**Background**

A specialist maker of research robots sells through dealers to university laboratories and survey teams. These customers mount their own sensors and computer on a ready-made vehicle. They need a four-wheel mobile robot base for paved yards, paths and rough grass. Dealers do the repairs, so a battery or wheel must come off with hand tools.

**Goals**

- Carry 68 kg on top, with its centre up to 100 mm above the mounting surface.
- Reach 2 m/s on the level.
- Climb and descend 10 degrees at full payload.
- Turn on the spot at full payload on dry asphalt.
- Run for 4 hours at a mean draw of 90 W.
- Have an emergency stop that a palm reaches from behind. It halts the laden base from full speed within 1.5 m on the level. The customer's computer stays powered, and releasing the stop must not restart the drive.
- Open without tools.

**Constraints**

- At most 650 mm long, 550 mm wide and 330 mm high.
- At most 18.1 kg (40 lb), for lifting by one person.
- At least 90 mm of clearance under the body.
- IP54, for use from -10 to 40 °C.
- Payload fixings: two rows of twelve M4 threads at 25.4 mm pitch, rows 165.1 mm apart. A cable passage of at least 40 mm leads through the top.
- Computer connections: 19 V at up to 5 A on a 5.5 x 2.5 mm jack, and USB type B.
- Supply: 36 V battery. It charges at 42 V, 3 A, through a 5.5 x 2.1 mm jack or from an existing dock, whose two contacts meet the front 170 mm above the floor, 60 mm apart.
- 100 bases a year, at a unit cost of about 4,000 dollars including tooling.

The designer's answer:

**What each wheel has to do**

I expect the base to weigh about 20.5 kg, so I take 88.5 kg laden, or 217 N a wheel. Ground clearance sets the wheel size. The axle needs some 18 mm between its centre and the belly, so a 200 mm wheel would leave only 82 mm. A 256 mm tyre puts the belly at 110.

Climbing 10 degrees takes 151 N, and rolling drag at 2.7% of weight about 23 N more. At a radius of 0.128 m that is 5.6 N m a wheel. Each 1 m/s² of acceleration adds 88.5 / 4 x 0.128 = 2.8 N m.

The high payload limits braking. With 68 kg centred at 382 mm and the base's own mass at about 160, the common centre lies near 330 mm. Half the 292 mm wheelbase then lets the base pitch at 9.81 x 146 / 330, about 4.3 m/s² on the level, and at 2.6 going down 10 degrees. The controllers therefore ramp every change of speed at 2 m/s².

**Turning without steering**

Steered wheels would avoid scrubbing the tyres. For a turn on the spot they must swing about 42 degrees, and a 256 x 74 mm wheel then takes some 225 mm of width. Two of them leave about 100 of the permitted 550 mm for the body. Fixed wheels leave room for a 310 mm body and need no steering actuators.

The price is torque. With friction of 0.7, a spot turn needs 217 x 0.7 x 146 / 203 x 0.128 = 14.0 N m, plus about 0.7 of rolling drag. The wide track of 406 mm against the short wheelbase keeps this down.

**A motor in the empty rim**

Geared motors inside the body would fit, but they take the floor along both axle lines and add four gearboxes. The 6.5 inch rim is otherwise empty, so I put a direct-drive outer-rotor motor there. It gives 6.7 N m rated and 20 peak. Rated torque asks 6.7 / (2π x 0.0623² x 0.018), about 15 kPa of shear in the air gap. At 2 m/s the wheel turns at 15.6 rad/s, and 1 N m/A means roughly 16 V of back-EMF from a 36 V supply.

The battery limits all four motors together to an estimated 16 N m each, and 14 with hot windings. That falls just short of a laden spot turn. A thermistor at each winding cuts the current from 110 °C.

Hub and inboard cover are A356 sand castings, turned at their seats. Patterns are cheap at 400 of each a year, and turning such wide, thin shapes from solid would waste most of the bar. Casting asks for draft, blended corners and stock on the turned faces. The cover is also the tyre's inner flange, so the tyre slides on before the wheel is closed. Heat loosens the magnet ring's fit and frost the stator's, so dowels carry their torque.

**Standing on two wheels**

There is no suspension, which saves cost and height. On uneven ground the full weight can then rest on two diagonal wheels, 434 N each. If the base turns there, the tyre adds 304 N sideways at the ground. At the clamp's face, 68 mm inboard of the tyre's middle, the axle sees 434 x 0.068 + 304 x 0.128 = 68 N m. Its weakest section is the 16 mm shank with its 8.5 bore and clamping flat, with a modulus of about 303 mm³. That gives 225 MPa, under half the yield of tempered 420 stainless. The flat's sharp end lies only 0.3 mm outside that face, though, and the sum leaves out its notch effect and fatigue. The outboard 6002 bearing takes up to 1.1 kN, well within its static rating of nearly 3 kN.

A reamed 6061 seat holds each axle, and a cap pressed on the flat stops it turning. At 20 N m, half the flat's 10.5 mm width asks for 3.8 kN, shared by four M6 studs.

**Carrying 68 kg past a lid that opens**

The top must open and also carry the payload. A fixed deck with a side hatch would spare the lid that load, but the battery and boards are best reached from above. So the lid is the deck, and on the level its hinges carry none of the payload's weight. It lies on a ledge, with steel rails beneath on four uprights that are welded to the axle channels. With the load spread along the two screw rows, 334 N acts 31 mm from the ledge at each side. The 3 mm 6061 lid then sees under 40 MPa between the holes.

The frame is laser-cut, folded steel of S355 strength, welded and powder coated. It needs no tools but a welding jig, and one upright serves all four corners. Channels of 2.5 mm sheet are welded to the tray's walls, which keeps their ends square under twist. I estimate 190 MPa on two diagonal wheels and 215 at weld ends, still to be tested. Shims of 0.3 to 2 mm between rails and ledge take up the welded frame's error.

**A body that sheds water**

Shell and surround are moulded in ASA, which stands sunlight. With tools the pair comes to an estimated 850 dollars a base. Sintering the shell alone in two parts would cost an estimated 1,000, so the cost aim settles it even at 100 a year. Moulding asks for 0.6 degrees of draft, and for wall openings that slides can leave along straight lines.

Foam cord seals the seam, a hollow gasket the lid, membrane grommets the axles and a lip seal each motor. The payload nuts are closed below. Dock contacts and rear sockets sit in recesses 33 mm deep, away from knocks.

**Power, stopping and wires**

A 10 Ah pack stores 36 x 10 = 360 Wh. Two dual controllers, the converter and the brake resistor lie on the steel floor, which cools them. A power board on a shelf holds fuses, relays and the charging diodes, which keep the exposed dock contacts dead.

The stop button is 227 mm above the floor on the rear face. It makes the controllers brake; 1.3 s later the drive relay opens and other relays short the motor phases. Only a separate start button restores drive. The 19 V supply stays on. Above 46 V a chopper loads the 4.7 ohm resistor, 46² / 4.7 = 450 W, so a full battery does not prevent braking.

Three phase wires and a sensor cable leave each motor through the lined axle bore. Their plugs are under 15 mm across the corners and pass the 16 mm seat, so a wheel goes in from the side with its leads on.

**Order of assembly and service**

The wheels are built first, and the coated frame is screwed into the shell from below. Axle seats, wheels and caps follow, then floor electronics, surround, shelf and battery, and last the lid. Two nuts release the battery strap. To release a wheel, lid and surround come off by ten screws, at the rear the shelf too, then four nuts and the plugs. The rails' and tie's flanges stop short so that a socket reaches those nuts.

**Check against the brief**

- **Size:** met, 548 x 480 x 292.5 mm over tyres and hinges, within 650 x 550 x 330.
- **Mass:** missed. Wheels and stators come to 12.4 kg, the frame 2.8, the rest 5.3: about 20.5 kg against 18.1. Four direct-drive motors and a steel frame are the cause. The wheels must shed 2.4 kg plus what brakes and cells add, which calls for lighter, geared hub motors without a freewheel; whether they suffice is to be worked out. An aluminium frame is no way out, as its welds would yield at the 215 MPa.
- **Clearance:** met, 107 mm under the belly screws against 90.
- **Payload:** lid and bearings hold by calculation if the load is spread along the screw rows, the axle only under static load. Fatigue at its flat, which may need rounded ends, and at the frame's weld ends must be worked out before release; frame, hubs and tyres to be tested.
- **Speed:** met, 150 rpm gives 2 m/s, and the supply has voltage in hand for squashed tyres.
- **Slope:** climbing met on paving, 5.6 N m against 6.7 rated; on grass, which drags more, to be tested. Descent at full payload only at 0.5 m/s or less, because of pitching. A tilt sensor and gyro in each controller hold it to that; without the gyro, speeding up downhill at 2 m/s² would read as level ground. This limit is to be tested laden.
- **Spot turn:** missed at full payload on dry asphalt with hot windings, 14 N m against 14.7. The base then turns in an arc. With protection board, fuse, plugs and controllers set for 40 A, the larger pack gives at least 14 x √(40 / 30) = 16.2 N m with the present motors. This is to be tested with the final ones, as asphalt may grip better than the 0.7 assumed.
- **Run time:** missed in frost, which takes about a fifth of the charge and leaves 360 x 0.8 / 90 = 3.2 h; otherwise to be tested, as 360 / 90 is 4.0 h, with no reserve. Holding the brakes open takes some 20 W, for four 20 W coils at half voltage, so the pack needs (90 + 20) x 4 / 0.8 = 550 Wh: two thirds more cells, some 1 kg heavier. They must go on top, under rerouted leads, as the controllers leave no width.
- **Stop:** met by calculation, 2² / (2 x 2) = 1.0 m against 1.5, with palm access, separate restart and live 19 V. This relies on the controllers; if one fails to brake, the relays act only after 1.3 s and the distance may be missed.
- **Opening and service:** met with the lid bare, by a finger latch and hand tools, though a wheel takes long because the surround must come off. At full payload the lid's front edge takes about 68 x 9.81 / 2 = 334 N to lift, so the payload must be unscrewed first. The buyer is still to be asked whether that will do; if not, the deck must be fixed and get a side hatch.
- **IP54 and temperature:** to be tested, with the port cover shut. For cables through the port, a second cover with a split rubber gland must come in the box, still to be drawn and to be tested likewise.
- **Interfaces:** met for the M4 rows, 25.4 and 165.1 mm apart as asked, both jacks, USB and the cable port, 46 mm against 40. The dock contacts are 170 mm up and 60 apart, but 30 mm behind the front face. Whether the existing dock reaches them is a question for the buyer; if not, they must be longer. Hinges, latch and port cover stand proud, so a wide payload plate needs spacers.
- **Cost:** not costed; parts, tools and labour must be priced against the 4,000 dollars before release. Moulded body, folded frame and cast hubs serve it.

One weakness remains outside these targets. There is no parking brake, and with its phases shorted the laden base creeps down 10 degrees at an estimated 0.4 m/s. Spring-applied brakes of 6 N m in each wheel must replace the shorting relays and, on a stop, fall at once with the drive relay. Their 4 x 6 / 0.128 = 188 N holds the slope's 151 and halts the base in about 1 m without the controllers; room and weight are to be worked out.

**Too heavy, and free to roll**

The lighter motors, the larger pack for 40 A, the spring-applied brakes and the second port cover are not in the model that follows. Each of them holds up its release.

design.py (build123d, millimetres) builds the pieces and their assembly, and ends with product, the parts list, where each made piece names the folder of its shop programs. Its other words: bodies: what moves as one, the first standing still; joins: how the copies of a body hold; joints: a tree, each at 0 in the pose drawn; after: joints that move first; holds_by: the pair that keeps a setting, or hand, or load; stops: copies that meet at the end of a range; loops: pins that close a linkage; followers: pushed along until they touch; rolls: how it runs on the floor; springs: their two ends; cables: drawn only; order: each copy with the way it comes from, and how far; show: about six seconds of the product at work; along: threaded on before the wire is fixed; carries: the load of its use; yearly: how many are made in a year; spec: the ratings, loads, sizes and flows of such a product; drives: what moves each axis; tools: tool points with their payload. Part 1 of 4:

FILE: design.py
"""Four-wheel skid-steer robot base with hub motors. X points forward (the latch end), Y left, Z up."""

import math
from functools import cache

from build123d import *
from build123d.topology import SkipClean


# ---- Axes
WHEELBASE = 292
TRACK = 406
TYRE_D = 256  # 70/65-6.5, sold as 10 inch
AXLE_Z = TYRE_D / 2
BELLY_Z = 110
SEAM_Z = 248.5
TOP_Z = 282
WHEELS = {  # end, side, angle of the tread, angle of the hub's posts
    "front left": (1, 1, 14, 0),
    "front right": (1, -1, 14, 37),
    "rear left": (-1, 1, 18, 21),
    "rear right": (-1, -1, 18, 20),
}

# ---- Shell and surround. A plan is (end x, end y, side x, side y): the two ends of one cut corner.
SEAM_PLAN = (236, 138, 202, 155)
TOP_PLAN = (201, 133, 168, 149.5)
END_X, SIDE_Y = SEAM_PLAN[0], SEAM_PLAN[3]
BELLY_X, BELLY_Y = 207, 146.5
CHIN_Z = 138  # the end faces turn under from here
WALL = 2.5
WELL_Y, WELL_Z, WELL_TOP_X, WELL_BELLY_X, WELL_R = 145.5, 218, 112, 42, 18
RECESS_X, RECESS_Z, RECESS_TOP_Y, RECESS_BELLY_Y, RECESS_R = 202, 208, 102.5, 111, 9
DOCK_STEP = (69, 11, 0.6)  # width, height and depth of the step at the foot of the front recess
DRAFT = 0.6  # on the upright walls
LEAN = math.tan(math.radians(DRAFT))
FACET_R = 1  # blends the surround's facets
LIP_INSET, LIP_W, LIP_H = WALL + 0.25, 1.5, 2  # on the surround, inside the shell's wall
SEAM_SEAL_INSET, SEAM_SEAL_W, SEAM_SEAL_H, SEAM_REBATE = 1.1, 1.6, 2, 1.4  # foam in a rebate of the shell's rim, squeezed 30%
GATE_X, GATE_W, GATE_H = 30, 14, 1.8  # a flat for the mould's gate on the surround's left side
SEAM_INSET, CORNER_SCREW = 8, 22.5  # the screws' distance from the seam's edge, and along a cut corner
CORNER_WAY = math.degrees(math.atan2(SEAM_PLAN[0] - SEAM_PLAN[2], SEAM_PLAN[3] - SEAM_PLAN[1]))
CORNER_X, CORNER_Y, _ = (Location(SEAM_PLAN[:2], CORNER_WAY) * Pos(-SEAM_INSET, CORNER_SCREW)).position
SEAM_SCREWS = [  # x, y and the way that the nut's slot opens
    *[(s * (END_X - SEAM_INSET), 0, 90 - s * 90) for s in (1, -1)],
    *[(0, s * (SIDE_Y - SEAM_INSET), s * 90) for s in (1, -1)],
    *[(e * CORNER_X, s * CORNER_Y, s * (90 - e * (90 - CORNER_WAY))) for e in (1, -1) for s in (1, -1)],
]
SEAM_BORE_D, SEAM_HEAD_Z = 9, 251.5
NUT_SLOT_W, NUT_SLOT_H, NUT_SLOT_Z = 12, 3.8, 242.3  # z of the slot's roof
BLOCK_W, BLOCK_H, BLOCK_BACK, BLOCK_FACE = 18, 15.5, 6.5, 5.9  # behind each slot
HOOK_H = 2  # each block's tongue hooks under the wall above its slot, which so takes the screw's pull
SCREW_RING, SCREW_RING_SEAT = (5, 1.5), (8.4, 1.2)  # an O-ring round each seam screw, squeezed 20%
RIB_T, BOSS_WALL, RIB_X = 1.4, 2, (60, 120, 180)
END_RIB_Y = (0, 18.5, 37.5, 56.5, 75.5, 94.5)  # under the surround's ends, where no rail backs the ledge
END_RIB_X, HINGE_RIB_Z, HINGE_RIB_KNEE, HINGE_BEAM_L = 168, 259, 208, 256  # the rear ones take a push on the open lid down to the seam
INSERT_D, INSERT_L, INSERT_HOLE, INSERT_BOSS_D = 5.6, 8, 10, 11.5  # for M4 heat-set inserts
CHARGE_Z, CHARGE_Y, CHARGE_WELL_D = 204, 150, 15  # the round pocket in the right wall
PANEL_Z, POWER_Y, JACK_Y, USB_Y = 170, 55, -40, -80  # in the rear recess
BUTTON_Z, STOP_Y, START_Y = 227, 40, -40  # on the rear face, where the stop's head stands free for a palm
CONTACT_Y = 30  # in the front recess
CONTACT_HEAD_D, CONTACT_HEAD_H, CONTACT_L, CONTACT_NECK_D, CONTACT_NECK_L = 12, 2, 15, 3.8, 2
CONTACT_WASHER, CONTACT_NUT_H, TERMINAL_T, BELLY_WASHER = (5.3, 10, 1), 2.5, 0.75, (4.3, 9, 0.8)  # the nylon washers seal

# ---- Lid
LID_L, LID_W, LID_R, LID_GAP = 354, 249, 50, 1
LID_T = 3
LEDGE_Z = TOP_Z - LID_T
LEDGE_W, LEDGE_T = 11, 4
# A hollow seal, squeezed 33%: at 0.06 N a millimetre it pushes with 66 N in all, 40 of them on the latch.
GASKET_INSET, GASKET_W, GASKET_H, GASKET_GROOVE = 2.5, 4, 3, 2
PAYLOAD_PITCH, PAYLOAD_COUNT, PAYLOAD_ROWS, PAYLOAD_SINK_D = 25.4, 12, 165.1, 6
BLIND_NUT_SHANK, BLIND_NUT_L, BLIND_NUT_THREAD = 1.4, 11.2, 7.1  # M4, closed below
PORT_X, PORT_COVER_D, PORT_COVER_T, PORT_SINK, PORT_SCREWS = -125, 64, 2, 1, 41
PORT_SINK_D, PORT_SCREW_SINK = PORT_COVER_D + 0.6, 4.5
PORT_D, PORT_REBATE_D, PORT_REBATE, PORT_GASKET_T = 46, 54, 0.7, 1  # foam, squeezed 30%
LATCH_X, LATCH_D, LATCH_FLANGE = 111.5, 63, 2
LATCH_SINK_D, LATCH_SINK = LATCH_D + 0.6, 1.5
LATCH_GASKET_T, LATCH_GASKET_ROOM = 0.5, 0.4
LATCH_Z = TOP_Z - LATCH_SINK + LATCH_GASKET_ROOM + LATCH_FLANGE
LATCH_HOLE, LATCH_BODY_D, LATCH_DEPTH = 50.8, 50, 15  # two inch marine flush latch
LATCH_PIVOT, LATCH_FINGER, LATCH_LIFT = (12, -5), 15, 28  # x and z of the pull's pivot, its finger's length, its swing
BOLT_TOP, BOLT_H, BOLT_W, BOLT_BACK, BOLT_TIP, BOLT_SPRING = -17, 7, 14, -4, 31, 19
BOLT_STROKE = LATCH_FINGER * math.sin(math.radians(LATCH_LIFT))
KEEPER_T, KEEPER_W, KEEPER_H, KEEPER_BRIDGE, KEEPER_CATCH = 6, 54, 22, 6, 3.5
KEEPER_SCREW_Y, KEEPER_SCREW_DROP, KEEPER_SET = 18, 6, 1.5  # slots let it be set up or down
KEEPER_X, KEEPER_Z = LATCH_X + BOLT_TIP - KEEPER_CATCH, LATCH_Z + BOLT_TOP + 0.1  # its catching edge
HINGE_X, HINGE_Y, HINGE_L, HINGE_LEAF, HINGE_T = -176, 47, 38, 21, 2.5
HINGE_AXIS, HINGE_BARREL_D, HINGE_KNUCKLE, HINGE_PIN_D = 5.5, 10, 26, 4
HINGE_SCREW_X, HINGE_SCREW_Y = 14.5, 9.5
LID_OPENS = 110  # past centre, where it hangs on its two stays

# ---- Lid stays: 50 N on the open lid's edge pulls each with 120 N
STAY_T, STAY_W, STAY_SLOT = 1.5, 12, 6.2
STAY_PIVOT_X, STAY_PIN_X, STAY_Z = -76, -26, 262  # the eye on the lid, and the pin on the rail
STAY_BUSH_D, STAY_BUSH_L, STAY_BUSH_BORE, STAY_FLANGE_D, STAY_FLANGE_T = 6, 1.8, 4.2, 11, 1.5
STAY_STANDOFF = (4, 7.1, 8)  # self-clinching, M4
BRACKET_L, BRACKET_W, BRACKET_H, BRACKET_STUD_PITCH, BRACKET_STUD_Y = 32, 17, 24, 18, 10
LID_STUD_L, LID_STUD_SEAT = 8, (7.4, 1.9)  # concealed heads, which leave the lid's top unmarked
HINGE_LINE = Axis((HINGE_X, 0, TOP_Z + HINGE_AXIS), (0, -1, 0))
STAY_NEAR = STAY_PIN_X - STAY_PIVOT_X - 3  # from the eye to each end of the slot
STAY_FAR = Vertex(STAY_PIVOT_X, 0, STAY_Z).rotate(HINGE_LINE, LID_OPENS).distance_to((STAY_PIN_X, 0, STAY_Z)) - (STAY_SLOT - STAY_BUSH_D) / 2

# ---- Tyre 70/65-6.5. In a wheel's pieces z runs outboard from the middle of the tyre.
RIM_SEAT_D, RIM_FLANGE_D, RIM_INNER, RIM_OUTER = 165, 183, 26.5, 29.5  # 6.5 inch rim
TREAD_DEPTH, TREAD_PITCHES, SIPE_W = 4, 15, 1.1
TREAD_START = 5.7  # degrees from the start of a pitch to its centre block
PARTING_W, PARTING_H = 0.8, 0.6  # the bead that the tyre's mould leaves between the blocks
TREAD_SHOULDER, TYRE_SHOULDER = (112, 36.8), (107, 35.6)  # radius, z
CARCASS, BEAD_W, BEAD_GRIP = 3.5, 5, 1  # the beads lie against the flanges, and are this much tight all round the rim's seat
CENTRE_BLOCK = [(0, 8.8), (12, 11.3), (8.8, -9.8), (0, -11.3)]  # half of it: across, along the crown
INNER_BLOCK = [(1.2, 14), (17.6, 17.5), (20.8, 35), (2.8, 32)]
OUTER_BLOCK = [(21, 19), (38, 21.5), (38, 39), (24, 34.5)]
KNURLED_BLOCK = [(13.8, -6), (38, -7.5), (38, 14), (17, 11.5)]
CENTRE_SIPE, INNER_SIPE, OUTER_SIPE = [(5.7, 11), (3.3, -4)], [(15.4, 35), (9.2, 21.5)], [(33.9, 38.5), (26.7, 23.5)]
KNURL_EDGE, KNURL_PITCH, KNURL_DEPTH = [(23.4, -9), (25, 3), (30, 15)], (2.6, 3.8), 0.7

# ---- Hub
HUB_WEB, HUB_WALL, HUB_WELL_R, HUB_LIP_R = 15, 3, 78.5, 5
CAST_LEAN = math.tan(math.radians(1.6))
DOME_R, DOME_Z, DOME_STEP_R, DOME_STEP_Z = 55, 21.5, 65, 17.5
BOSS_R, BOSS_Z = 18, 26
POST_D, POST_Z, INNER_POST_R, OUTER_POST_R, INNER_POST_TURN = 8, 28, 28.5, 63.5, -22.5
POST_HOLE, POST_THREAD = 6.5, 5  # M4, for a hub cap
POST_RELIEF_D = 15  # the dome is cut back round each outer post

# ---- Motor, 27 slots and 30 magnets
SLOTS, POLES = 27, 30
STATOR_D, STATOR_BORE, STACK, STACK_TO, AIR_GAP = 124, 84, 18, 8, 0.6
STACK_FROM = STACK_TO - STACK
YOKE, TOOTH_W, TOOTH_TIP, SLOT_MOUTH, COIL_W, END_TURN = 3.5, 5.5, 2, 3.5, 10.4, 5
MAGNET_T, MAGNET_W, MAGNET_L, MAGNET_RING_D = 2.5, 11.5, STACK + 3, 137  # the magnets overhang toward the Hall sensors
PRESS, RING_PRESS = 0.02, 0.08  # interference of the bearings' outer rings, and of stator and magnet ring
# Heat loosens the magnet ring's fit and frost the stator's, so a radial dowel in a keyway of each carries the torque.
# Ring, stator and carrier each slide on a pilot until the dowel or key has clocked them; only then does the press begin.
RING_PIN, RING_PIN_R, RING_PIN_Z = (4, 15), 67.2, -8
STATOR_PIN, STATOR_PIN_R, STATOR_PIN_Z, STATOR_PIN_TURN = (3, 6), 37.5, 0, 120
PILOT_PLAY, RING_PILOT_Z, STATOR_PILOT_Z, CARRIER_PILOT_Z = 0.1, -5, -2, -4  # where each pilot ends
COVER_SCREW_R, COVER_SCREWS, COVER_HOLE, COVER_THREAD = 74, 6, 13, 10.5
SPIGOT_D, SPIGOT_H, SPIGOT_LEAD = MAGNET_RING_D + PILOT_PLAY - 0.06, 3.5, 0.6
COVER_RIM_R, COVER_FLAT_R, COVER_FLAT_Z, COVER_BOSS_D, COVER_END = 66.5, 50, -40, 42, -45
COVER_SLOPE = (COVER_RIM_R - COVER_FLAT_R) / (-RIM_OUTER - COVER_FLAT_Z)
OUTER_BEARING, OUTER_BEARING_Z = (15, 32, 9), 12.5  # 6002
INNER_BEARING, INNER_BEARING_Z = (17, 35, 10), -37  # 6003
OUTER_RACE, INNER_RACE = 21, 23.4
HUB_MOUTH, COVER_MOUTH = OUTER_BEARING_Z - 0.5, INNER_BEARING_Z + INNER_BEARING[2] + 0.5
SHIM = (15, 21, 0.5)  # DIN 988, picked to leave the bearings without end load
SHIM_Z = OUTER_BEARING_Z - SHIM[2]
SEAL = (17, 30, 7)  # DIN 3760
CARRIER_FROM, CARRIER_TO, CARRIER_FLANGE_D, CARRIER_HUB_R, CARRIER_RIM_R = STACK_FROM - 5.5, 3.5, 88, 13.5, 39.5
SPOKES, SPOKE_W, WINDOW_R = 6, 5, 3.5
KEY = (5, 5, 12)  # DIN 6885 A; the keyway is 3 deep in the axle and 2.3 in the carrier
KEY_Z, KEY_SEAT, KEY_ROOF, KEYWAY_W = -4.5, 5.5, 10.8, KEY[0] + 0.03
CIRCLIP_GROOVE = (16.2, 1.1)  # DIN 471, 17 x 1
AXLE_D, AXLE_BORE, AXLE_FLAT, COLLAR_D = 16, 8.5, 6, 21
AXLE_END, AXLE_STEP, AXLE_BORE_END, AXLE_TIP = -111, -50, -18, 21
AXLE_SEATS = [  # ground: diameter, from, to
    (AXLE_D - 0.04, AXLE_END, AXLE_STEP - 2),  # slides into the axle seat
    (INNER_BEARING[0] - 0.01, AXLE_STEP, INNER_BEARING_Z + INNER_BEARING[2]),  # g6: the standing inner rings slide on
    (INNER_BEARING[0] + 0.03, CARRIER_FROM, CARRIER_PILOT_Z),  # pressed into the carrier
    (INNER_BEARING[0] - 0.01, CARRIER_PILOT_Z, SHIM_Z),  # the carrier's pilot
    (OUTER_BEARING[0] - 0.01, SHIM_Z, AXLE_TIP),  # g6
]
AXLE_LEAD, CARRIER_LEAD, SEAT_LEAD = 0.5, 0.6, 0.6  # chamfers at the mouths of bores
WIRE_SLOT_Z, WIRE_SLOT_L, WIRE_SLOT_W = -21.2, 10, 8
BUSH_WALL, BUSH_H, LINER = 0.8, 4.5, (7.6, 8.6, 86)  # keep the wires off the steel
HALL_R, HALL_W = (24, 67.3), (42, 28)  # at the board's inner and outer end
HALL_TURN, HALL_SCREW_R, HALL_PAD_R, HALL_SENSOR_R, THERMISTOR_R = -30, 33, 31, STATOR_D / 2 + 1.5, 55
BOARD_T = 1.6

# ---- Steel frame
SHEET, TRAY_T, MEMBER_T = 1.5, 1.2, 2.5  # every bend's inner radius is one thickness
TRAY_Z = BELLY_Z + WALL
DECK_Z = TRAY_Z + TRAY_T
TRAY_X, TRAY_Y, TRAY_H, TRAY_WAIST = 175, 139, 54, 30  # the walls are highest where they bridge the axles
INSIDE_Y = TRAY_Y - TRAY_T
FLOOR_WINDOWS = [  # x, y, length, width; the floor stays whole under controllers, converter and brake resistor, which it cools
    (78, -100, 74, 32), (-78, 67, 74, 24), (-78, 107, 74, 24),
    (0, 48, 46, 84), (0, -48, 46, 84), (TRAY_X, 0, 94, 180), (-TRAY_X, 0, 94, 180),
]
SHELL_SCREWS = [(x, s * 126) for x in (-100, 30, 100) for s in (1, -1)]
MEMBER_L, MEMBER_W, MEMBER_H, MEMBER_WINDOW = 2 * INSIDE_Y, 56, 22, (90, 28)
RELIEF_L, RELIEF_H, AXLE_SLOT_W = 2.5, 5, 20
WALL_FOOT, WALL_FOOT_R = 3, 0.6  # at the axles the walls lap the cross members' webs, and leave a step outside for the weld
SEAT_Z = DECK_Z + MEMBER_T
SEAT_L, SEAT_W, SEAT_Y, CAP_T, CLAMP_GAP = 44, 40, 115, 8, 0.4
SEAT_H = AXLE_Z + AXLE_FLAT - CLAMP_GAP - SEAT_Z
STUD_PITCH = (28, 24)
RAIL_Y, RAIL_W, RAIL_H = 114, 14, 24  # its web stands right under the land that the lid lies on
RAIL_SHIM_W, RAIL_SHIM_T = 10, 1  # picked from 0.3 to 2 at a dry fit, so that the surround seats on seam and rails at once
RAIL_Z = LEDGE_Z - LEDGE_T - RAIL_SHIM_T
UPRIGHT_X, UPRIGHT_L, UPRIGHT_W, UPRIGHT_LEG = (WHEELBASE - MEMBER_W) / 2, RAIL_Z - SHEET - DECK_Z, INSIDE_Y - RAIL_Y - SHEET, 16
RAIL_X = UPRIGHT_X + 2  # where its flange ends
TIE_X, TIE_Z, TIE_W, TIE_FLANGE_Y = KEEPER_X + KEEPER_T, KEEPER_Z + KEEPER_BRIDGE, 10, 92
GROMMET_HOLE, GROMMET_D, GROMMET_BARB_D = 25, 29, 28
GROMMET_WAIST_D, GROMMET_GROOVE, GROMMET_BORE = 25.6, 2.1, 15  # as moulded: tight in the hole, on the wall and on the axle

# ---- Electrics
BATTERY = (62, 188, 70)
CRADLE_FLOOR, CRADLE_WALL, CRADLE_H, PAD_T, PAD_SQUEEZE = 2, 2, 16, 3, 0.8
BATTERY_Z = DECK_Z + CRADLE_FLOOR + PAD_T - PAD_SQUEEZE
STRAP_W, STRAP_Y, STRAP_SCREW_Y, STRAP_END = 24, 97.5, 107, 113
CONTROLLER_X, CONTROLLER, CONTROLLER_SCREWS = 80, (66, 100, 3), (54, 90)
CONTROLLER_BOARD_Z = 4.5
POWER_PORT, CAN_PORT, PHASE_PORT, HALL_PORT = (-18, 0), (-18, 28), (20, 30), (20, 11)  # x and y on a controller
PLUGS = {  # width and length of the nose, depth of its socket, height of its grip, pitch of its leads
    "power": (6.4, 14, 14, 8, 7.2),  # XT60
    "phase": (4, 11, 8, 7, 3.5),  # MR30
    "hall": (3, 12, 5, 3, 2),  # JST PH, 6 ways
    "can": (3, 8, 5, 3, 2),  # JST PH, 4 ways
    "auxiliary": (5.5, 7, 9, 4, 3.96),  # JST VH, 2 ways
    "signal": (3, 4, 5, 3, 2),  # JST PH, 2 ways
    "usb": (3, 7, 8, 9, 0),  # USB mini-B
}
SOCKET_WALL = 1
SHELF_X, SHELF_Y, SHELF_L, SHELF_W, SHELF_H = -93, 14, 160, 96, 10
PILLAR_H, PILLAR_THREAD, PILLAR_PITCH = 60, 12, (38, 148)
SHELF_Z = DECK_Z + PILLAR_H
POWER_BOARD, POWER_BOARD_SCREWS, STANDOFF = (86, 136), (76, 126), 10
POWER_BOARD_Z = SHELF_Z + STANDOFF
BOARD_PORTS = {  # kind, x and y on the power board, turn
    "battery": ("power", 31, 42, 0),
    "front drives": ("power", 31, -24, 0),
    "rear drives": ("power", 31, -46, 0),
    "dock": ("auxiliary", -24, 60, 90),
    "power button": ("auxiliary", -36, 36, 0),
    "converter": ("auxiliary", -26, -60, 90),
    "charger": ("auxiliary", -14, -60, 90),
    "brake resistor": ("auxiliary", 18, -60, -90),
    "stop button": ("signal", -37, 20, 0),
    "start button": ("signal", -37, -30, 0),
    "thermostat": ("signal", -10, 61, 90),
    "front brakes": ("signal", 1, 61, 90),
    "rear brakes": ("signal", -37, -47, 0),
    "stop line": ("signal", 0, -61, 90),
}
PIN_HOLES, MAIN_FUSE, FUSE_PEG_D = {"power": 4.5, "auxiliary": 1.7, "signal": 0.75, "phase": 1.8}, (17, 42), 2.4
RELAY_AT, RELAY_PITCH, RELAY_PIN_HOLE = (18, 8), 14, 3.2  # the drive relay's two main pins
BRAKE_BOARD, BRAKE_BOARD_SCREWS = (42, 112), (29, 102)
BRAKE_PORT_Y, TAIL_PAD_Y, TAIL_PITCH, COIL_PORT = 50, 40, 6, (16, 33)  # the motor's socket, the wires to its controller, the coils' socket
RESISTOR, RESISTOR_AT, RESISTOR_SCREWS = (56, 46, 24), (78, 85), 66
RESISTOR_OUT, THERMOSTAT_OUT = (-16, -14), (-16, -2)
CONVERTER, CONVERTER_AT, CONVERTER_SCREWS = (56, 50, 20), (-78, -92), 66
CONVERTER_IN, CONVERTER_OUT, ADAPTER_CAN, ADAPTER_USB = (-16, 16), (-16, 4), (14, 0), (-14, 0)
ADAPTER, ADAPTER_AT, ADAPTER_SCREWS = (46, 18, 8), (78, -68), 56
CLIP_Y, CLIP_BORE, CLIP_H = 82, 7.4, AXLE_Z - SEAT_Z
WALL_CLIPS, WALL_CLIP_Z, LOOM_Z = [(50, 1), (-24, 1), (-24, -1)], 130, 222  # x and side of each clip

CLEAR = {2: 2.4, 2.5: 2.7, 3: 3.4, 4: 4.5, 5: 5.5, 6: 6.6}  # clearance holes
TAP_DRILL = {2: 1.6, 2.5: 2.05, 4: 3.3, 5: 4.2}
CLINCH_HOLE = {3: 4.2, 4: 5.4}
UP = (Align.CENTER, Align.CENTER, Align.MIN)
DOWN = (Align.CENTER, Align.CENTER, Align.MAX)
BOTH = (1, -1)


def polar(radius, angle):
    return radius * math.cos(math.radians(angle)), radius * math.sin(math.radians(angle))


def grid(pitch_x, pitch_y, x=0, y=0):
    """The four corners of a screw pattern."""
    return [(x + i * pitch_x / 2, y + j * pitch_y / 2) for i in BOTH for j in BOTH]


PAYLOAD_HOLES = [((i - (PAYLOAD_COUNT - 1) / 2) * PAYLOAD_PITCH, s * PAYLOAD_ROWS / 2) for s in BOTH for i in range(PAYLOAD_COUNT)]
PORT_HOLES = grid(PORT_SCREWS, PORT_SCREWS, PORT_X)
LID_HINGE_HOLES = [(HINGE_X + HINGE_SCREW_X, s * HINGE_Y + j * HINGE_SCREW_Y) for s in BOTH for j in BOTH]
FIXED_HINGE_HOLES = [(HINGE_X - HINGE_SCREW_X, y) for _, y in LID_HINGE_HOLES]
INNER_POSTS = [polar(INNER_POST_R, INNER_POST_TURN + 90 * i) for i in range(4)]
OUTER_POSTS = [polar(OUTER_POST_R, 90 * i) for i in range(4)]
COVER_HOLES = [polar(COVER_SCREW_R, 360 / COVER_SCREWS * i) for i in range(COVER_SCREWS)]
HALL_BOARD_HOLES = [polar(HALL_SCREW_R, s * 180 / SPOKES) for s in BOTH]
HALL_HOLES = [polar(HALL_SCREW_R, HALL_TURN + s * 180 / SPOKES) for s in BOTH]
CONTROLLER_HOLES = [p for e in BOTH for p in grid(*CONTROLLER_SCREWS, e * CONTROLLER_X)]
STRAP_HOLES = [(0, s * STRAP_SCREW_Y) for s in BOTH]
PILLARS = grid(*PILLAR_PITCH, SHELF_X, SHELF_Y)
POWER_BOARD_HOLES = grid(*POWER_BOARD_SCREWS) + [(s * POWER_BOARD_SCREWS[0] / 2, 0) for s in BOTH]
BRAKE_BOARD_HOLES = grid(*BRAKE_BOARD_SCREWS)
MODULES = [(CONVERTER_SCREWS, CONVERTER_AT), (ADAPTER_SCREWS, ADAPTER_AT), (RESISTOR_SCREWS, RESISTOR_AT)]
MODULE_HOLES = [(x + s * pitch / 2, y) for pitch, (x, y) in MODULES for s in BOTH]
STAY_Y = RAIL_Y + SHEET - STAY_STANDOFF[2] - STAY_BUSH_L / 2
BRACKET_Y = STAY_Y - STAY_BUSH_L / 2
LID_STUDS = [(STAY_PIVOT_X + i * BRACKET_STUD_PITCH / 2, s * (BRACKET_Y - BRACKET_STUD_Y)) for s in BOTH for i in BOTH]


def facing(point, way, across=None):
    """A place whose z points along way."""
    return Plane(point, across or ((0, 1, 0) if way[0] else (1, 0, 0)), way).location


def on_panel(end, y, z=PANEL_Z):
    """A place on the back wall of the front or rear recess, with x upward."""
    return facing((end * (RECESS_X + LEAN * (z - PANEL_Z)), y, z), (end, 0, -LEAN), (end * LEAN, 0, 1))


def on_side(side, x, y, z):
    """A place on a side wall, with x forward."""
    return facing((x, side * y, z), (0, side, -LEAN))


SEAM_PLACES = [Location((x, y, SEAM_Z), (0, 0, way)) for x, y, way in SEAM_SCREWS]
POWER_BUTTON, OUTPUT_JACK, USB_SOCKET = (on_panel(-1, y) * Rot(0, 0, 90) for y in (POWER_Y, JACK_Y, USB_Y))
STOP_BUTTON, START_BUTTON = (Pos(RECESS_X - END_X + LEAN * (SEAM_Z - PANEL_Z), 0) * on_panel(-1, y, BUTTON_Z) * Rot(0, 0, 90) for y in (STOP_Y, START_Y))
CONTACTS = [on_panel(1, s * CONTACT_Y) for s in BOTH]
CHARGE_SOCKET = on_side(-1, 0, CHARGE_Y, CHARGE_Z)
RING_PIN_AT = facing((RING_PIN_R, 0, RING_PIN_Z), (1, 0, 0))
STATOR_PIN_AT = Rot(0, 0, STATOR_PIN_TURN) * facing((STATOR_PIN_R, 0, STATOR_PIN_Z), (1, 0, 0))
GROMMETS = [on_side(side, end * WHEELBASE / 2, WELL_Y, AXLE_Z) for end, side, *_ in WHEELS.values()]


def outline(points, radius=0, grow=0):
    """A sketch through points, grown all round, with rounded corners."""
    anticlockwise = sum(a[0] * b[1] - a[1] * b[0] for a, b in zip(points, [*points[1:], points[0]])) > 0
    with BuildSketch() as shape:
        Polygon(*(points if anticlockwise else points[::-1]), align=None)
        if grow:
            offset(amount=grow, kind=Kind.INTERSECTION)
        if radius:
            fillet(shape.vertices(), radius)
    return shape.sketch


def half_section(points):
    """A section (radius, z), ready to revolve about Z."""
    return Plane.XZ * outline(points)


# ================================================================ Body

def plan(z, inset=0):
    """The body's eight-sided outline at a height between the seam and the top."""
    share = max(z - SEAM_Z, 0) / (TOP_Z - SEAM_Z)
    end_x, end_y, side_x, side_y = (a + (b - a) * share for a, b in zip(SEAM_PLAN, TOP_PLAN))
    half = [(end_x, end_y), (side_x, side_y), (-side_x, side_y), (-end_x, end_y)]
    return Pos(0, 0, z) * outline(half + [(-x, -y) for x, y in half], grow=-inset)


def lid_plan(inset=0):
    with BuildSketch() as shape:
        RectangleRounded(LID_L - 2 * inset, LID_W - 2 * inset, LID_R - inset)
    return shape.sketch


def lid_band(inset, width):
    with BuildSketch() as band:
        add(lid_plan(inset))
        add(lid_plan(inset + width), mode=Mode.SUBTRACT)
    return band.sketch


def recess(inset):
    """The hollow under the front face."""
    splay = (RECESS_BELLY_Y - RECESS_TOP_Y) / (RECESS_Z - BELLY_Z)
    foot_y, foot_z = RECESS_BELLY_Y + 40 * splay, BELLY_Z - 40
    mouth = outline([(foot_y, foot_z), (RECESS_TOP_Y, RECESS_Z), (-RECESS_TOP_Y, RECESS_Z), (-foot_y, foot_z)], RECESS_R + inset, inset)
    with BuildPart() as hollow:
        extrude(Plane.YZ.offset(RECESS_X - 10) * mouth, amount=70, dir=(1, 0, LEAN))
        split(bisect_by=Plane(on_panel(1, 0)).offset(-inset))
        fillet(hollow.faces().sort_by(Axis.X)[0].edges(), RECESS_R - 1 + inset)
    return hollow.part


@cache
def hull(inset):
    """The lower body as a solid, with every face but the seam moved in."""
    over = SEAM_Z + 10
    over_x, chin_x = END_X + 10 * LEAN, END_X - (SEAM_Z - CHIN_Z) * LEAN
    over_y = SIDE_Y + (SIDE_Y - BELLY_Y) * 10 / (SEAM_Z - BELLY_Z)
    side_view = [(over_x, over), (chin_x, CHIN_Z), (BELLY_X, BELLY_Z), (-BELLY_X, BELLY_Z), (-chin_x, CHIN_Z), (-over_x, over)]
    end_view = [(over_y, over), (BELLY_Y, BELLY_Z), (-BELLY_Y, BELLY_Z), (-over_y, over)]
    with BuildPart() as body:
        extrude(Plane.XZ * outline(side_view, grow=-inset), amount=over_y, both=True)
        extrude(Plane.YZ * outline(end_view, grow=-inset), amount=END_X + 1, both=True, mode=Mode.INTERSECT)
        split(bisect_by=Plane.XY.offset(SEAM_Z), keep=Keep.BOTTOM)
        for end, side, *_ in WHEELS.values():
            corner = Vector(end * END_X, side * SEAM_PLAN[1], SEAM_Z)
            along = Vector(end * SEAM_PLAN[2], side * SIDE_Y, SEAM_Z) - corner
            down = Vector(end * chin_x, side * BELLY_Y, CHIN_Z) - corner
            out = down.cross(along).normalized() * end * side
            upright = Plane(corner, z_dir=(out.X, out.Y, -LEAN)).offset(-inset)
            if inset:
                split(bisect_by=upright, keep=Keep.BOTTOM)
            else:  # the cut corner overhangs, so in the wheel well it is cored out behind the end wall
                split(bisect_by=Plane(corner, z_dir=out), keep=Keep.BOTTOM)
                with BuildPart(mode=Mode.SUBTRACT):
                    extrude(Plane.XZ * outline(side_view, grow=-WALL - 0.5), amount=over_y, both=True)
                    split(bisect_by=upright)
                    split(bisect_by=Plane.XY.offset(WELL_Z), keep=Keep.BOTTOM)
            low_x, low_z = 2 * WELL_BELLY_X - WELL_TOP_X, 2 * BELLY_Z - WELL_Z
            well = [(end * x, z) for x, z in ((WELL_TOP_X, WELL_Z), (END_X + 40, WELL_Z), (END_X + 40, low_z), (low_x, low_z))]
            with BuildPart(mode=Mode.SUBTRACT):
                extrude(Plane.XZ * outline(well, WELL_R + inset, inset), amount=over_y, both=True)
                split(bisect_by=Plane(on_side(side, 0, WELL_Y - inset, AXLE_Z)))
        with PolarLocations(0, 2):
            add(recess(inset), mode=Mode.SUBTRACT)
    return body.part


def drafted(place, sketch, height):
    """A rib, boss or pocket that widens from its tip at a place; a negative height runs down."""
    with BuildPart() as block:
        with BuildSketch(place * Location((0, 0, height), (180 * (height > 0), 0, 0))):
            add(sketch)
            offset(amount=abs(height) * LEAN, kind=Kind.INTERSECTION)
        extrude(amount=abs(height), taper=DRAFT)
    return block.part


def oblong(length, width):
    return outline([(i * length / 2, j * width / 2) for i, j in ((1, 1), (-1, 1), (-1, -1), (1, -1))])


def disc(diameter):
    with BuildSketch() as shape:
        Circle(diameter / 2)
    return shape.sketch


@cache
def shell_room():
    with BuildPart() as room:
        add(hull(WALL))
        loft([plan(SEAM_Z, SEAM_SEAL_INSET - 0.05), Pos(0, 0, -SEAM_REBATE) * plan(SEAM_Z, SEAM_SEAL_INSET)], ruled=True)
        add([drafted(place * Pos(BLOCK_FACE - BLOCK_H * LEAN - 3, 0, -BLOCK_H), oblong(6, BLOCK_W + 0.4), BLOCK_H) for place in SEAM_PLACES])  # seats of the nut blocks
        add([drafted(Pos(e * x, s * (WELL_Y + 10), SEAM_Z - LIP_H - 1), oblong(RIB_T, 21), WELL_Z - SEAM_Z) for x in RIB_X[1:] for e in BOTH for s in BOTH], mode=Mode.SUBTRACT)
        add(drafted(Pos(0, WALL - CHARGE_Y - 5 - 10 * LEAN, CHARGE_Z + 10), oblong(20, 10), BELLY_Z - CHARGE_Z), mode=Mode.SUBTRACT)  # pad behind the charge socket
    return room.part


def shell_ports():
    """The pins and blades that leave the holes in the shell's walls, each along x or y."""
    holes = [*[(place, GROMMET_HOLE) for place in GROMMETS], *[(place, CLEAR[5]) for place in CONTACTS],
             (POWER_BUTTON, 19.2), (START_BUTTON, 19.2), (STOP_BUTTON, 16.2), (USB_SOCKET, 16.2), (OUTPUT_JACK, 12.2), (CHARGE_SOCKET, 12.2)]
    with BuildPart() as pins:
        for place, diameter in holes:
            way = tuple(round(v) for v in place.z_axis.direction)
            extrude(facing(place.position, way) * Pos(0, 0, -2 * WALL) * disc(diameter), amount=70)
        for place, (x, y, turn) in zip(SEAM_PLACES, SEAM_SCREWS):
            way, width = ((0, math.copysign(1, y), 0), abs(polar(NUT_SLOT_W, turn)[1])) if y else ((math.copysign(1, x), 0, 0), NUT_SLOT_W)
            mouth = (place * Pos(SEAM_INSET, 0, NUT_SLOT_Z + (HOOK_H - NUT_SLOT_H) / 2 - SEAM_Z)).position
            extrude(facing(mouth, way) * Pos(0, 0, -3 * WALL) * oblong(width, NUT_SLOT_H + HOOK_H), amount=40)
        extrude(CHARGE_SOCKET * disc(CHARGE_WELL_D), amount=10, taper=-2)
    return pins.part


def make_shell():
    with BuildPart() as tub:
        add(hull(0))
        add(shell_room(), mode=Mode.SUBTRACT)
        add(shell_ports(), mode=Mode.SUBTRACT)
        with Locations(*[(x, y, BELLY_Z) for x, y in SHELL_SCREWS]):
            Cylinder(CLEAR[4] / 2, WALL, align=UP, mode=Mode.SUBTRACT)
        width, height, depth = DOCK_STEP
        step = [(-1, width / 2 + 0.3), (height, width / 2), (height, -width / 2), (-1, -width / 2 - 0.3)]
        extrude(on_panel(1, 0, BELLY_Z) * outline(step), amount=depth, both=True, mode=Mode.SUBTRACT)
    return tub.part


def make_nut_block():
    """Hooked into a slot of the shell and sealed to the wall behind it; its top is z = 0 and it opens toward +x."""
    half_slot = [(SEAM_INSET, NUT_SLOT_W / 2), (BLOCK_FACE - 1, NUT_SLOT_W / 2), (2.1, 3.65), (-2.1, 3.65)]  # narrows to an M4 nut
    half_hook = [(SEAM_INSET - 0.4, NUT_SLOT_W / 2 - 0.5), (BLOCK_FACE - 0.5, NUT_SLOT_W / 2 - 1.6)]  # also suits the corners' slanting slots
    with BuildPart() as block:
        extrude(Plane.XZ * outline([(-BLOCK_BACK, 0), (BLOCK_FACE, 0), (BLOCK_FACE - BLOCK_H * LEAN, -BLOCK_H), (-BLOCK_BACK, -BLOCK_H)]), amount=BLOCK_W / 2, both=True)
        fillet(block.edges().filter_by(Axis.Z).group_by(Axis.X)[0], 4)
        extrude(Pos(0, 0, NUT_SLOT_Z - SEAM_Z) * outline([*half_hook, *[(x, -y) for x, y in half_hook[::-1]]]), amount=HOOK_H)
        extrude(Pos(0, 0, NUT_SLOT_Z - SEAM_Z) * outline([*half_slot, (-4.2, 0), *[(x, -y) for x, y in half_slot[::-1]]]), amount=-NUT_SLOT_H, mode=Mode.SUBTRACT)
        CounterBoreHole(CLEAR[4] / 2, SCREW_RING_SEAT[0] / 2, SCREW_RING_SEAT[1], BLOCK_H - 1.5)
        with Locations((SEAM_INSET, 0)):
            Box(2 * LIP_INSET, BLOCK_W, SEAM_REBATE, align=DOWN, mode=Mode.SUBTRACT)  # the seam's seal runs past
    return block.part


def make_seam_seal():
    with BuildPart() as seal:
        for inset, mode in ((SEAM_SEAL_INSET, Mode.ADD), (SEAM_SEAL_INSET + SEAM_SEAL_W, Mode.SUBTRACT)):
            extrude(Pos(0, 0, -SEAM_Z) * plan(SEAM_Z, inset), amount=SEAM_SEAL_H, mode=mode)
    return seal.part


@cache
def surround_room():
    """All that the core leaves open under the surround, up to the ledge."""
    top, foot, ledge = TOP_Z - WALL, SEAM_Z - LIP_H, LEDGE_Z - LEDGE_T
    bosses = [(x, y, TOP_Z - INSERT_HOLE - BOSS_WALL) for x, y in FIXED_HINGE_HOLES]
    rib_y, rib_x, rib_length = sorted({s * y for y in END_RIB_Y for s in BOTH}), (END_X + END_RIB_X) / 2, END_X - END_RIB_X - 2
    with BuildPart() as hinge_ribs:
        add([drafted(Pos(-rib_x, y, SEAM_Z + 1), oblong(rib_length, RIB_T - 0.3), top - SEAM_Z) for y in rib_y])
        below = [(0, HINGE_RIB_Z), (-HINGE_RIB_KNEE, HINGE_RIB_Z), (SEAM_INSET - END_X, SEAM_Z), (0, SEAM_Z)]
        extrude(Plane.XZ * outline(below), amount=SIDE_Y, both=True, mode=Mode.SUBTRACT)
        add(drafted(Pos(-END_RIB_X - 1, 0, HINGE_RIB_Z - 1), oblong(RIB_T + 0.4, HINGE_BEAM_L), TOP_Z - HINGE_RIB_Z))
    with BuildPart() as room:
        loft([Pos(0, 0, -LIP_H) * plan(SEAM_Z, LIP_INSET + LIP_W), Pos(0, 0, top - SEAM_Z) * plan(SEAM_Z, LIP_INSET + LIP_W + (top - foot) * LEAN)], ruled=True)
        for face in loft([plan(SEAM_Z), plan(TOP_Z)], ruled=True, mode=Mode.PRIVATE).faces().filter_by(Plane.XY, reverse=True):
            split(bisect_by=Plane(face.center(), z_dir=face.normal_at()).offset(-WALL), keep=Keep.BOTTOM)
        add(drafted(Pos(0, 0, ledge), lid_plan(-LID_GAP - WALL), LID_T + LEDGE_T), mode=Mode.SUBTRACT)  # ledge
        add([drafted(place, disc(SEAM_BORE_D + 2 * BOSS_WALL), TOP_Z - SEAM_Z) for place in SEAM_PLACES], mode=Mode.SUBTRACT)
        add([drafted(Pos(boss), disc(INSERT_BOSS_D), 20) for boss in bosses], mode=Mode.SUBTRACT)
        add([drafted(Pos(rib_x, y, bosses[0][2]), oblong(rib_length, RIB_T), INSERT_HOLE) for y in rib_y], mode=Mode.SUBTRACT)
        add(hinge_ribs.part, mode=Mode.SUBTRACT)
        add([drafted(Pos(e * x, 0, ledge + 0.5), oblong(RIB_T, 2 * SIDE_Y), 10) for x in RIB_X[:2] for e in BOTH], mode=Mode.SUBTRACT)
    return room.part


def make_surround():
    with BuildPart() as surround:
        loft([plan(SEAM_Z), plan(TOP_Z)], ruled=True)
        fillet(surround.edges().filter_by(lambda edge: edge.center().Z > SEAM_Z + 1), FACET_R)
        loft([plan(SEAM_Z, LIP_INSET), Pos(0, 0, -LIP_H) * plan(SEAM_Z, LIP_INSET + 0.4)], ruled=True)  # locates the surround and sheds splashes
        with Locations(*SEAM_PLACES):
            Box(2 * SEAM_INSET, BLOCK_W + 0.6, LIP_H, align=DOWN, mode=Mode.SUBTRACT)
        with Locations((GATE_X, SIDE_Y - 1, SEAM_Z)):
            Box(GATE_W, 2, GATE_H, align=UP)
        add(surround_room(), mode=Mode.SUBTRACT)
        add(drafted(Pos(0, 0, LEDGE_Z), lid_plan(-LID_GAP), LID_T), mode=Mode.SUBTRACT)
        add(drafted(Pos(0, 0, LEDGE_Z - LEDGE_T), lid_plan(LEDGE_W), LEDGE_T), mode=Mode.SUBTRACT)
        extrude(Pos(0, 0, LEDGE_Z) * lid_band(GASKET_INSET - 0.5, GASKET_W + 1), amount=-GASKET_GROOVE, mode=Mode.SUBTRACT)
        add([drafted(Pos(x, y, SEAM_HEAD_Z), disc(SEAM_BORE_D), TOP_Z - SEAM_Z) for x, y, _ in SEAM_SCREWS], mode=Mode.SUBTRACT)
        with Locations(*SEAM_PLACES):
            Hole(CLEAR[4] / 2)
        with Locations(*[(x, y, TOP_Z) for x, y in FIXED_HINGE_HOLES]):
            Hole(INSERT_D / 2, INSERT_HOLE)
    return surround.part


# ================================================================ Lid

def make_lid():
    """Its top face is z = 0."""
    with BuildPart() as lid:
        extrude(lid_plan(), amount=-LID_T)
        with Locations((LATCH_X, 0)):
            CounterBoreHole(LATCH_HOLE / 2, LATCH_SINK_D / 2, LATCH_SINK)
        with Locations((PORT_X, 0)):
            CounterBoreHole(PORT_D / 2, PORT_SINK_D / 2, PORT_SINK)
            Hole(PORT_REBATE_D / 2, PORT_SINK + PORT_REBATE)
        with Locations(*PAYLOAD_HOLES):
            CounterSinkHole(CLINCH_HOLE[4] / 2, PAYLOAD_SINK_D / 2, counter_sink_angle=90)
        with Locations(*LID_HINGE_HOLES):
            Hole(CLINCH_HOLE[4] / 2)
        with Locations(*PORT_HOLES):
            Hole(1)  # M2
        with Locations(*[(x, y, -LID_T) for x, y in LID_STUDS]):
            Cylinder(LID_STUD_SEAT[0] / 2, LID_STUD_SEAT[1], align=UP, mode=Mode.SUBTRACT)
    return lid.part


def make_port_cover():
    with BuildPart() as cover:
        Cylinder(PORT_COVER_D / 2, PORT_COVER_T, align=UP)
        with Locations(*[(x, y, PORT_COVER_T) for x, y in grid(PORT_SCREWS, PORT_SCREWS)]):
            CounterSinkHole(CLEAR[2] / 2, PORT_SCREW_SINK / 2, counter_sink_angle=90)
    return cover.part


def make_lid_gasket():
    with BuildPart() as gasket:
        extrude(lid_band(GASKET_INSET, GASKET_W), amount=GASKET_H)
        fillet(gasket.edges().group_by(Axis.Z)[-1], GASKET_W / 2 - 0.2)  # a D section, whose hollow is not drawn
    return gasket.part


def make_lid_stay():
    """Its eye is the origin, and its slot runs along x."""
    with BuildPart() as stay:
        with BuildSketch():
            SlotCenterPoint((STAY_FAR / 2, 0), (-2, 0), STAY_W)
            Circle(STAY_SLOT / 2, mode=Mode.SUBTRACT)
            SlotCenterPoint(((STAY_NEAR + STAY_FAR) / 2, 0), (STAY_FAR, 0), STAY_SLOT, mode=Mode.SUBTRACT)
        extrude(amount=STAY_T)
    return stay.part


def make_stay_bush():
    """A screw clamps it on end at z = 0; the stay runs free under its flange."""
    with BuildPart() as bush:
        Cylinder(STAY_BUSH_D / 2, STAY_BUSH_L, align=UP)
        with Locations((0, 0, STAY_BUSH_L)):
            Cylinder(STAY_FLANGE_D / 2, STAY_FLANGE_T, align=UP)
        Hole(STAY_BUSH_BORE / 2)
    return bush.part


def make_port_gasket():
    with BuildPart() as gasket:
        Cylinder(PORT_REBATE_D / 2 - 0.2, PORT_GASKET_T, align=UP)
        Hole(PORT_D / 2)
    return gasket.part


def make_keeper():
    """The middle of its catching edge is the origin, and y points up."""
    with BuildPart() as keeper:
        with BuildSketch():
            with Locations((0, KEEPER_BRIDGE)):
                RectangleRounded(KEEPER_W, KEEPER_H, 4, align=(Align.CENTER, Align.MAX))
            RectangleRounded(BOLT_W + 5, KEEPER_H, 1, align=(Align.CENTER, Align.MAX), mode=Mode.SUBTRACT)
            with Locations(*[(s * KEEPER_SCREW_Y, -KEEPER_SCREW_DROP) for s in BOTH]):
                SlotCenterToCenter(2 * KEEPER_SET, CLEAR[4], rotation=90, mode=Mode.SUBTRACT)
        extrude(amount=KEEPER_T)
    return keeper.part


def hinge_leaf(way, knuckles):
    """A leaf toward way along x, with knuckles (middle, length) along the pin."""
    clear = HINGE_BARREL_D / 2 + 0.4
    with BuildPart() as leaf:
        with Locations((way * (HINGE_LEAF + clear) / 2, 0)):
            Box(HINGE_LEAF - clear, HINGE_L, HINGE_T, align=UP)
        fillet(leaf.edges().filter_by(Axis.Z).sort_by(lambda e: way * e.center().X)[-2:], 3)
        for middle, length in knuckles:
            with BuildSketch(Plane.XZ.offset(-middle)):
                with Locations((0, HINGE_AXIS)):
                    Circle(HINGE_BARREL_D / 2)
                add(outline([(0, 1), (way * 9.5, 0), (way * 9.5, HINGE_T), (way * 3.5, HINGE_AXIS + 3.4)]))
            extrude(amount=length / 2, both=True)
        with Locations(*[(way * HINGE_SCREW_X, s * HINGE_SCREW_Y) for s in BOTH]):
            Hole(2.15)
    return leaf.part


def make_fixed_leaf():
    length = (HINGE_L - HINGE_KNUCKLE) / 2
    with BuildPart() as leaf:
        add(hinge_leaf(-1, [(s * (HINGE_L - length) / 2, length) for s in BOTH]))
        with Locations((0, 0, HINGE_AXIS)):
            Cylinder(HINGE_PIN_D / 2, HINGE_L + 1, rotation=(90, 0, 0))
    return leaf.part


def make_lid_leaf():
    with BuildPart() as leaf:
        add(hinge_leaf(1, [(0, HINGE_KNUCKLE - 0.4)]))
        with Locations((0, 0, HINGE_AXIS)):
            Cylinder(HINGE_PIN_D / 2 + 0.02, HINGE_L, rotation=(90, 0, 0), mode=Mode.SUBTRACT)
    return leaf.part


def pull_plan(grow, neck_x):
    """The pull ring with its neck, seen from above."""
    with BuildSketch() as shape:
        Circle(22 + grow)
        with Locations((3.5 + grow, 0)):
            Rectangle(30, 60, align=(Align.MIN, Align.CENTER), mode=Mode.SUBTRACT)
        fillet(shape.vertices(), 7 + grow)
        Rectangle(neck_x, 17 + 2 * grow, align=(Align.MIN, Align.CENTER))
        fillet(shape.vertices().filter_by(lambda v: abs(v.X - 3.5 - grow) < 0.01 and abs(v.Y) < 9 + grow), 5.5 - grow)
        fillet(shape.vertices().group_by(Axis.X)[-1], 1 + grow)
    return shape.sketch


def latch_finger(grow=0, swing=0):
    """The pull's finger seen from the side, swung about its pivot."""
    with BuildSketch(Plane.XZ) as finger:
        with Locations(Location(LATCH_PIVOT, -90 - swing) * Pos(LATCH_FINGER / 2, 0)):
            SlotCenterToCenter(LATCH_FINGER, 5 + 2 * grow)
    return finger.sketch


def make_latch_body():
    """Flush slam latch; the flange's top is z = 0 and the bolt shoots along +x."""
    pivot_x, pivot_z = LATCH_PIVOT
    with BuildPart() as body:
        revolve(half_section([(0, 0), (LATCH_D / 2 - 5, 0), (LATCH_D / 2, -1.2), (LATCH_D / 2, -LATCH_FLANGE), (LATCH_BODY_D / 2, -LATCH_FLANGE),
                        (LATCH_BODY_D / 2, -LATCH_DEPTH), (0, -LATCH_DEPTH)]), Axis.Z)
        with BuildSketch(Plane.XY.offset(-LATCH_DEPTH)):  # the bolt's guide
            Circle(LATCH_BODY_D / 2)
            Rectangle(LATCH_BODY_D + 2, BOLT_W + 4, mode=Mode.INTERSECT)
        extrude(amount=LATCH_DEPTH + BOLT_TOP - BOLT_H - 2)
        extrude(pull_plan(1.6, 22), amount=2 - LATCH_DEPTH, mode=Mode.SUBTRACT)
        with Locations((BOLT_BACK - BOLT_STROKE - 0.05, 0, BOLT_TOP - BOLT_H / 2)):
            Box(LATCH_D, BOLT_W + 0.2, BOLT_H + 0.2, align=(Align.MIN, Align.CENTER, Align.CENTER), mode=Mode.SUBTRACT)
        with Locations(Plane.YZ.offset(BOLT_BACK - BOLT_SPRING) * Pos(0, BOLT_TOP - BOLT_H / 2)):
            Cylinder(3, BOLT_SPRING, align=UP, mode=Mode.SUBTRACT)  # spring pocket
        for swing in (0, LATCH_LIFT / 2, LATCH_LIFT):  # the ends of this slot stop the pull
            extrude(latch_finger(0.02, swing), amount=3.3, both=True, mode=Mode.SUBTRACT)
        with Locations((pivot_x, 0, pivot_z)):
            Cylinder(1.55, 28.2, rotation=(90, 0, 0), mode=Mode.SUBTRACT)
    return body.part

def make_latch_pull():
    pivot_x, pivot_z = LATCH_PIVOT
    with BuildPart() as pull:
        extrude(pull_plan(0, 17), amount=-7.5)
        with BuildSketch() as finger_hole:
            with Locations((1, 0)):
                Circle(17.5)
            with Locations((-28.5, 0)):
                Circle(32, mode=Mode.INTERSECT)
            fillet(finger_hole.vertices().filter_by(lambda v: abs(v.Y) > 1), 4)
        extrude(amount=-8, mode=Mode.SUBTRACT)
        with BuildSketch():
            with Locations((19, 0)):
                SlotOverall(19, 8.6)
        extrude(amount=-3.2, mode=Mode.SUBTRACT)
        with Locations((14.2, 0, -3.4)):
            Sphere(3.3)  # head of the finger
        extrude(latch_finger(), amount=3, both=True)
        with Locations((pivot_x, 0, pivot_z)):
            Cylinder(1.5, 28, rotation=(90, 0, 0))
    return pull.part


def make_latch_bolt():
    low = BOLT_TOP - BOLT_H
    with BuildPart() as bolt:
        side_view = [(BOLT_BACK, BOLT_TOP), (BOLT_TIP, BOLT_TOP), (BOLT_TIP, BOLT_TOP - 0.6), (BOLT_TIP - 6, low), (BOLT_BACK, low)]
        extrude(Plane.XZ * outline(side_view), amount=BOLT_W / 2, both=True)
        with Locations((LATCH_PIVOT[0] - 2.5, 0, BOLT_TOP)):
            Box(6 + BOLT_STROKE, 7, BOLT_H, align=(Align.MIN, Align.CENTER, Align.MAX), mode=Mode.SUBTRACT)  # long, so that the lid slams shut
    return bolt.part


# ================================================================ Wheel

def crown(drop):
    """The ring under the tread's surface, lowered by drop."""
    radius, z = TREAD_SHOULDER
    shoulder = (radius - 0.63 * drop, z - 0.78 * drop)
    foot = (TYRE_SHOULDER[0] - 1, shoulder[1] - 0.4)
    root = (TYRE_SHOULDER[0] - 1, TYRE_SHOULDER[1] - 1.5)
    with BuildPart() as ring:
        with BuildSketch(Plane.XZ):
            with BuildLine():
                ThreePointArc(shoulder, (TYRE_D / 2 - drop, 0), (shoulder[0], -shoulder[1]))
                ThreePointArc(root, (TYRE_D / 2 - TREAD_DEPTH - 1.5, 0), (root[0], -root[1]))
                for s in BOTH:
                    Polyline(*[(r, s * w) for r, w in (shoulder, foot, root)])
            make_face()
        revolve(axis=Axis.Z, revolution_arc=60)
    return Rot(0, 0, -30) * ring.part


def tread_block(corners, sipes=(), side=1, knurled=False):
    """One block, standing square on the tyre at its own place along the crown."""
    middle = sum(along for _, along in corners) / len(corners)
    fall = (TYRE_D / 2 - TREAD_SHOULDER[0]) / TREAD_SHOULDER[1] ** 2
    base = Plane.YZ.offset(RIM_FLANGE_D / 2)

    def flat(points):  # lengths shrink with the radius toward the shoulder
        return [((along - middle) * (1 - fall * across**2 / AXLE_Z), side * across) for across, along in points]

    with BuildPart() as block:
        with BuildSketch(base):
            add(outline(flat(corners), 1.8))
            for sipe in sipes:
                a, b = (Vector(p) for p in flat(sipe))
                with Locations(Location((a + b) / 2, math.degrees(math.atan2((b - a).Y, (b - a).X)))):
                    Rectangle((b - a).length, SIPE_W, mode=Mode.SUBTRACT)
        extrude(amount=40)
        add(crown(0), mode=Mode.INTERSECT)
        if knurled:
            with BuildPart(mode=Mode.SUBTRACT):
                with BuildSketch(base):
                    with BuildLine():
                        edge = ThreePointArc(*flat(KNURL_EDGE))
                        Polyline(edge @ 1, (14, side * 40), (-14, side * 40), edge @ 0)
                    make_face()
                    across, along = KNURL_PITCH
                    studs = [(25.6 + i * across / 2, -4.6 + (j + i % 2 / 2) * along) for i in range(8) for j in range(5 - i % 2)]
                    with Locations(*flat([(u, s) for u, s in studs if u > 25.4 + 0.018 * (s + 5) ** 2])):
                        add(outline([(0.33 * along, 0), (0, 0.36 * across), (-0.33 * along, 0), (0, -0.36 * across)]), mode=Mode.SUBTRACT)
                extrude(amount=40)
                add(crown(KNURL_DEPTH), mode=Mode.SUBTRACT)
    return Rot(0, 0, math.degrees(middle / AXLE_Z)) * block.part


def tyre_room():
    """Section of the tyre's inside."""
    radius, z = TYRE_SHOULDER[0] - 0.3 * CARCASS, TYRE_SHOULDER[1] - 1.15 * CARCASS
    with BuildSketch(Plane.XZ) as room:
        with BuildLine():
            ThreePointArc((radius, z), (TYRE_D / 2 - TREAD_DEPTH - CARCASS, 0), (radius, -z))
            for s in BOTH:
                Polyline((radius, s * z), (97, s * 28), (94, s * (RIM_INNER - CARCASS)), (RIM_SEAT_D / 2, s * (RIM_INNER - BEAD_W)))
            Line((RIM_SEAT_D / 2, RIM_INNER - BEAD_W), (RIM_SEAT_D / 2, BEAD_W - RIM_INNER))
        make_face()
    return room.sketch


def make_tyre():
    """Flat-free tyre; a pitch starts on +x, and the wide ends of the centre blocks point anticlockwise."""
    radius, z = TYRE_SHOULDER
    lip, bead, heel, toe = RIM_FLANGE_D / 2 + 0.4, RIM_SEAT_D / 2 - BEAD_GRIP, RIM_INNER, RIM_INNER - BEAD_W
    blocks = [tread_block(CENTRE_BLOCK + [(-u, s) for u, s in CENTRE_BLOCK[2:0:-1]], [CENTRE_SIPE, [(-u, s) for u, s in CENTRE_SIPE]])]
    for s in BOTH:
        blocks += [tread_block(INNER_BLOCK, [INNER_SIPE], s), tread_block(OUTER_BLOCK, [OUTER_SIPE], s), tread_block(KNURLED_BLOCK, [], s, knurled=True)]
    with BuildPart() as pitch:
        with BuildSketch(Plane.XZ):
            with BuildLine():
                ThreePointArc((radius, z), (TYRE_D / 2 - TREAD_DEPTH, 0), (radius, -z))
                for s in BOTH:
                    ThreePointArc((radius, s * z), (98.5, s * 33.6), (lip, s * RIM_OUTER))
                    Polyline((lip, s * RIM_OUTER), (lip, s * heel), (bead, s * heel), (bead, s * toe), (RIM_SEAT_D / 2, s * toe))
                Line((RIM_SEAT_D / 2, toe), (RIM_SEAT_D / 2, -toe))
            make_face()
            with Locations((TYRE_D / 2 - TREAD_DEPTH, 0)):
                Rectangle(2 * PARTING_H, PARTING_W)
            add(Plane.XZ.to_local_coords(tyre_room()), mode=Mode.SUBTRACT)
        revolve(axis=Axis.Z, revolution_arc=360 / TREAD_PITCHES)
        with SkipClean():
            add([Rot(0, 0, TREAD_START) * block for block in blocks], clean=False)
    ends = pitch.faces().filter_by(GeomType.PLANE).sort_by(SortBy.AREA)[-2:]
    skin = Shell([face for face in pitch.faces() if face not in ends])
    return Solid(Shell([face for place in PolarLocations(0, TREAD_PITCHES) for face in (place * skin).faces()]))


def make_tyre_core():
    with BuildPart() as core:
        revolve(tyre_room(), Axis.Z)
    return core.part
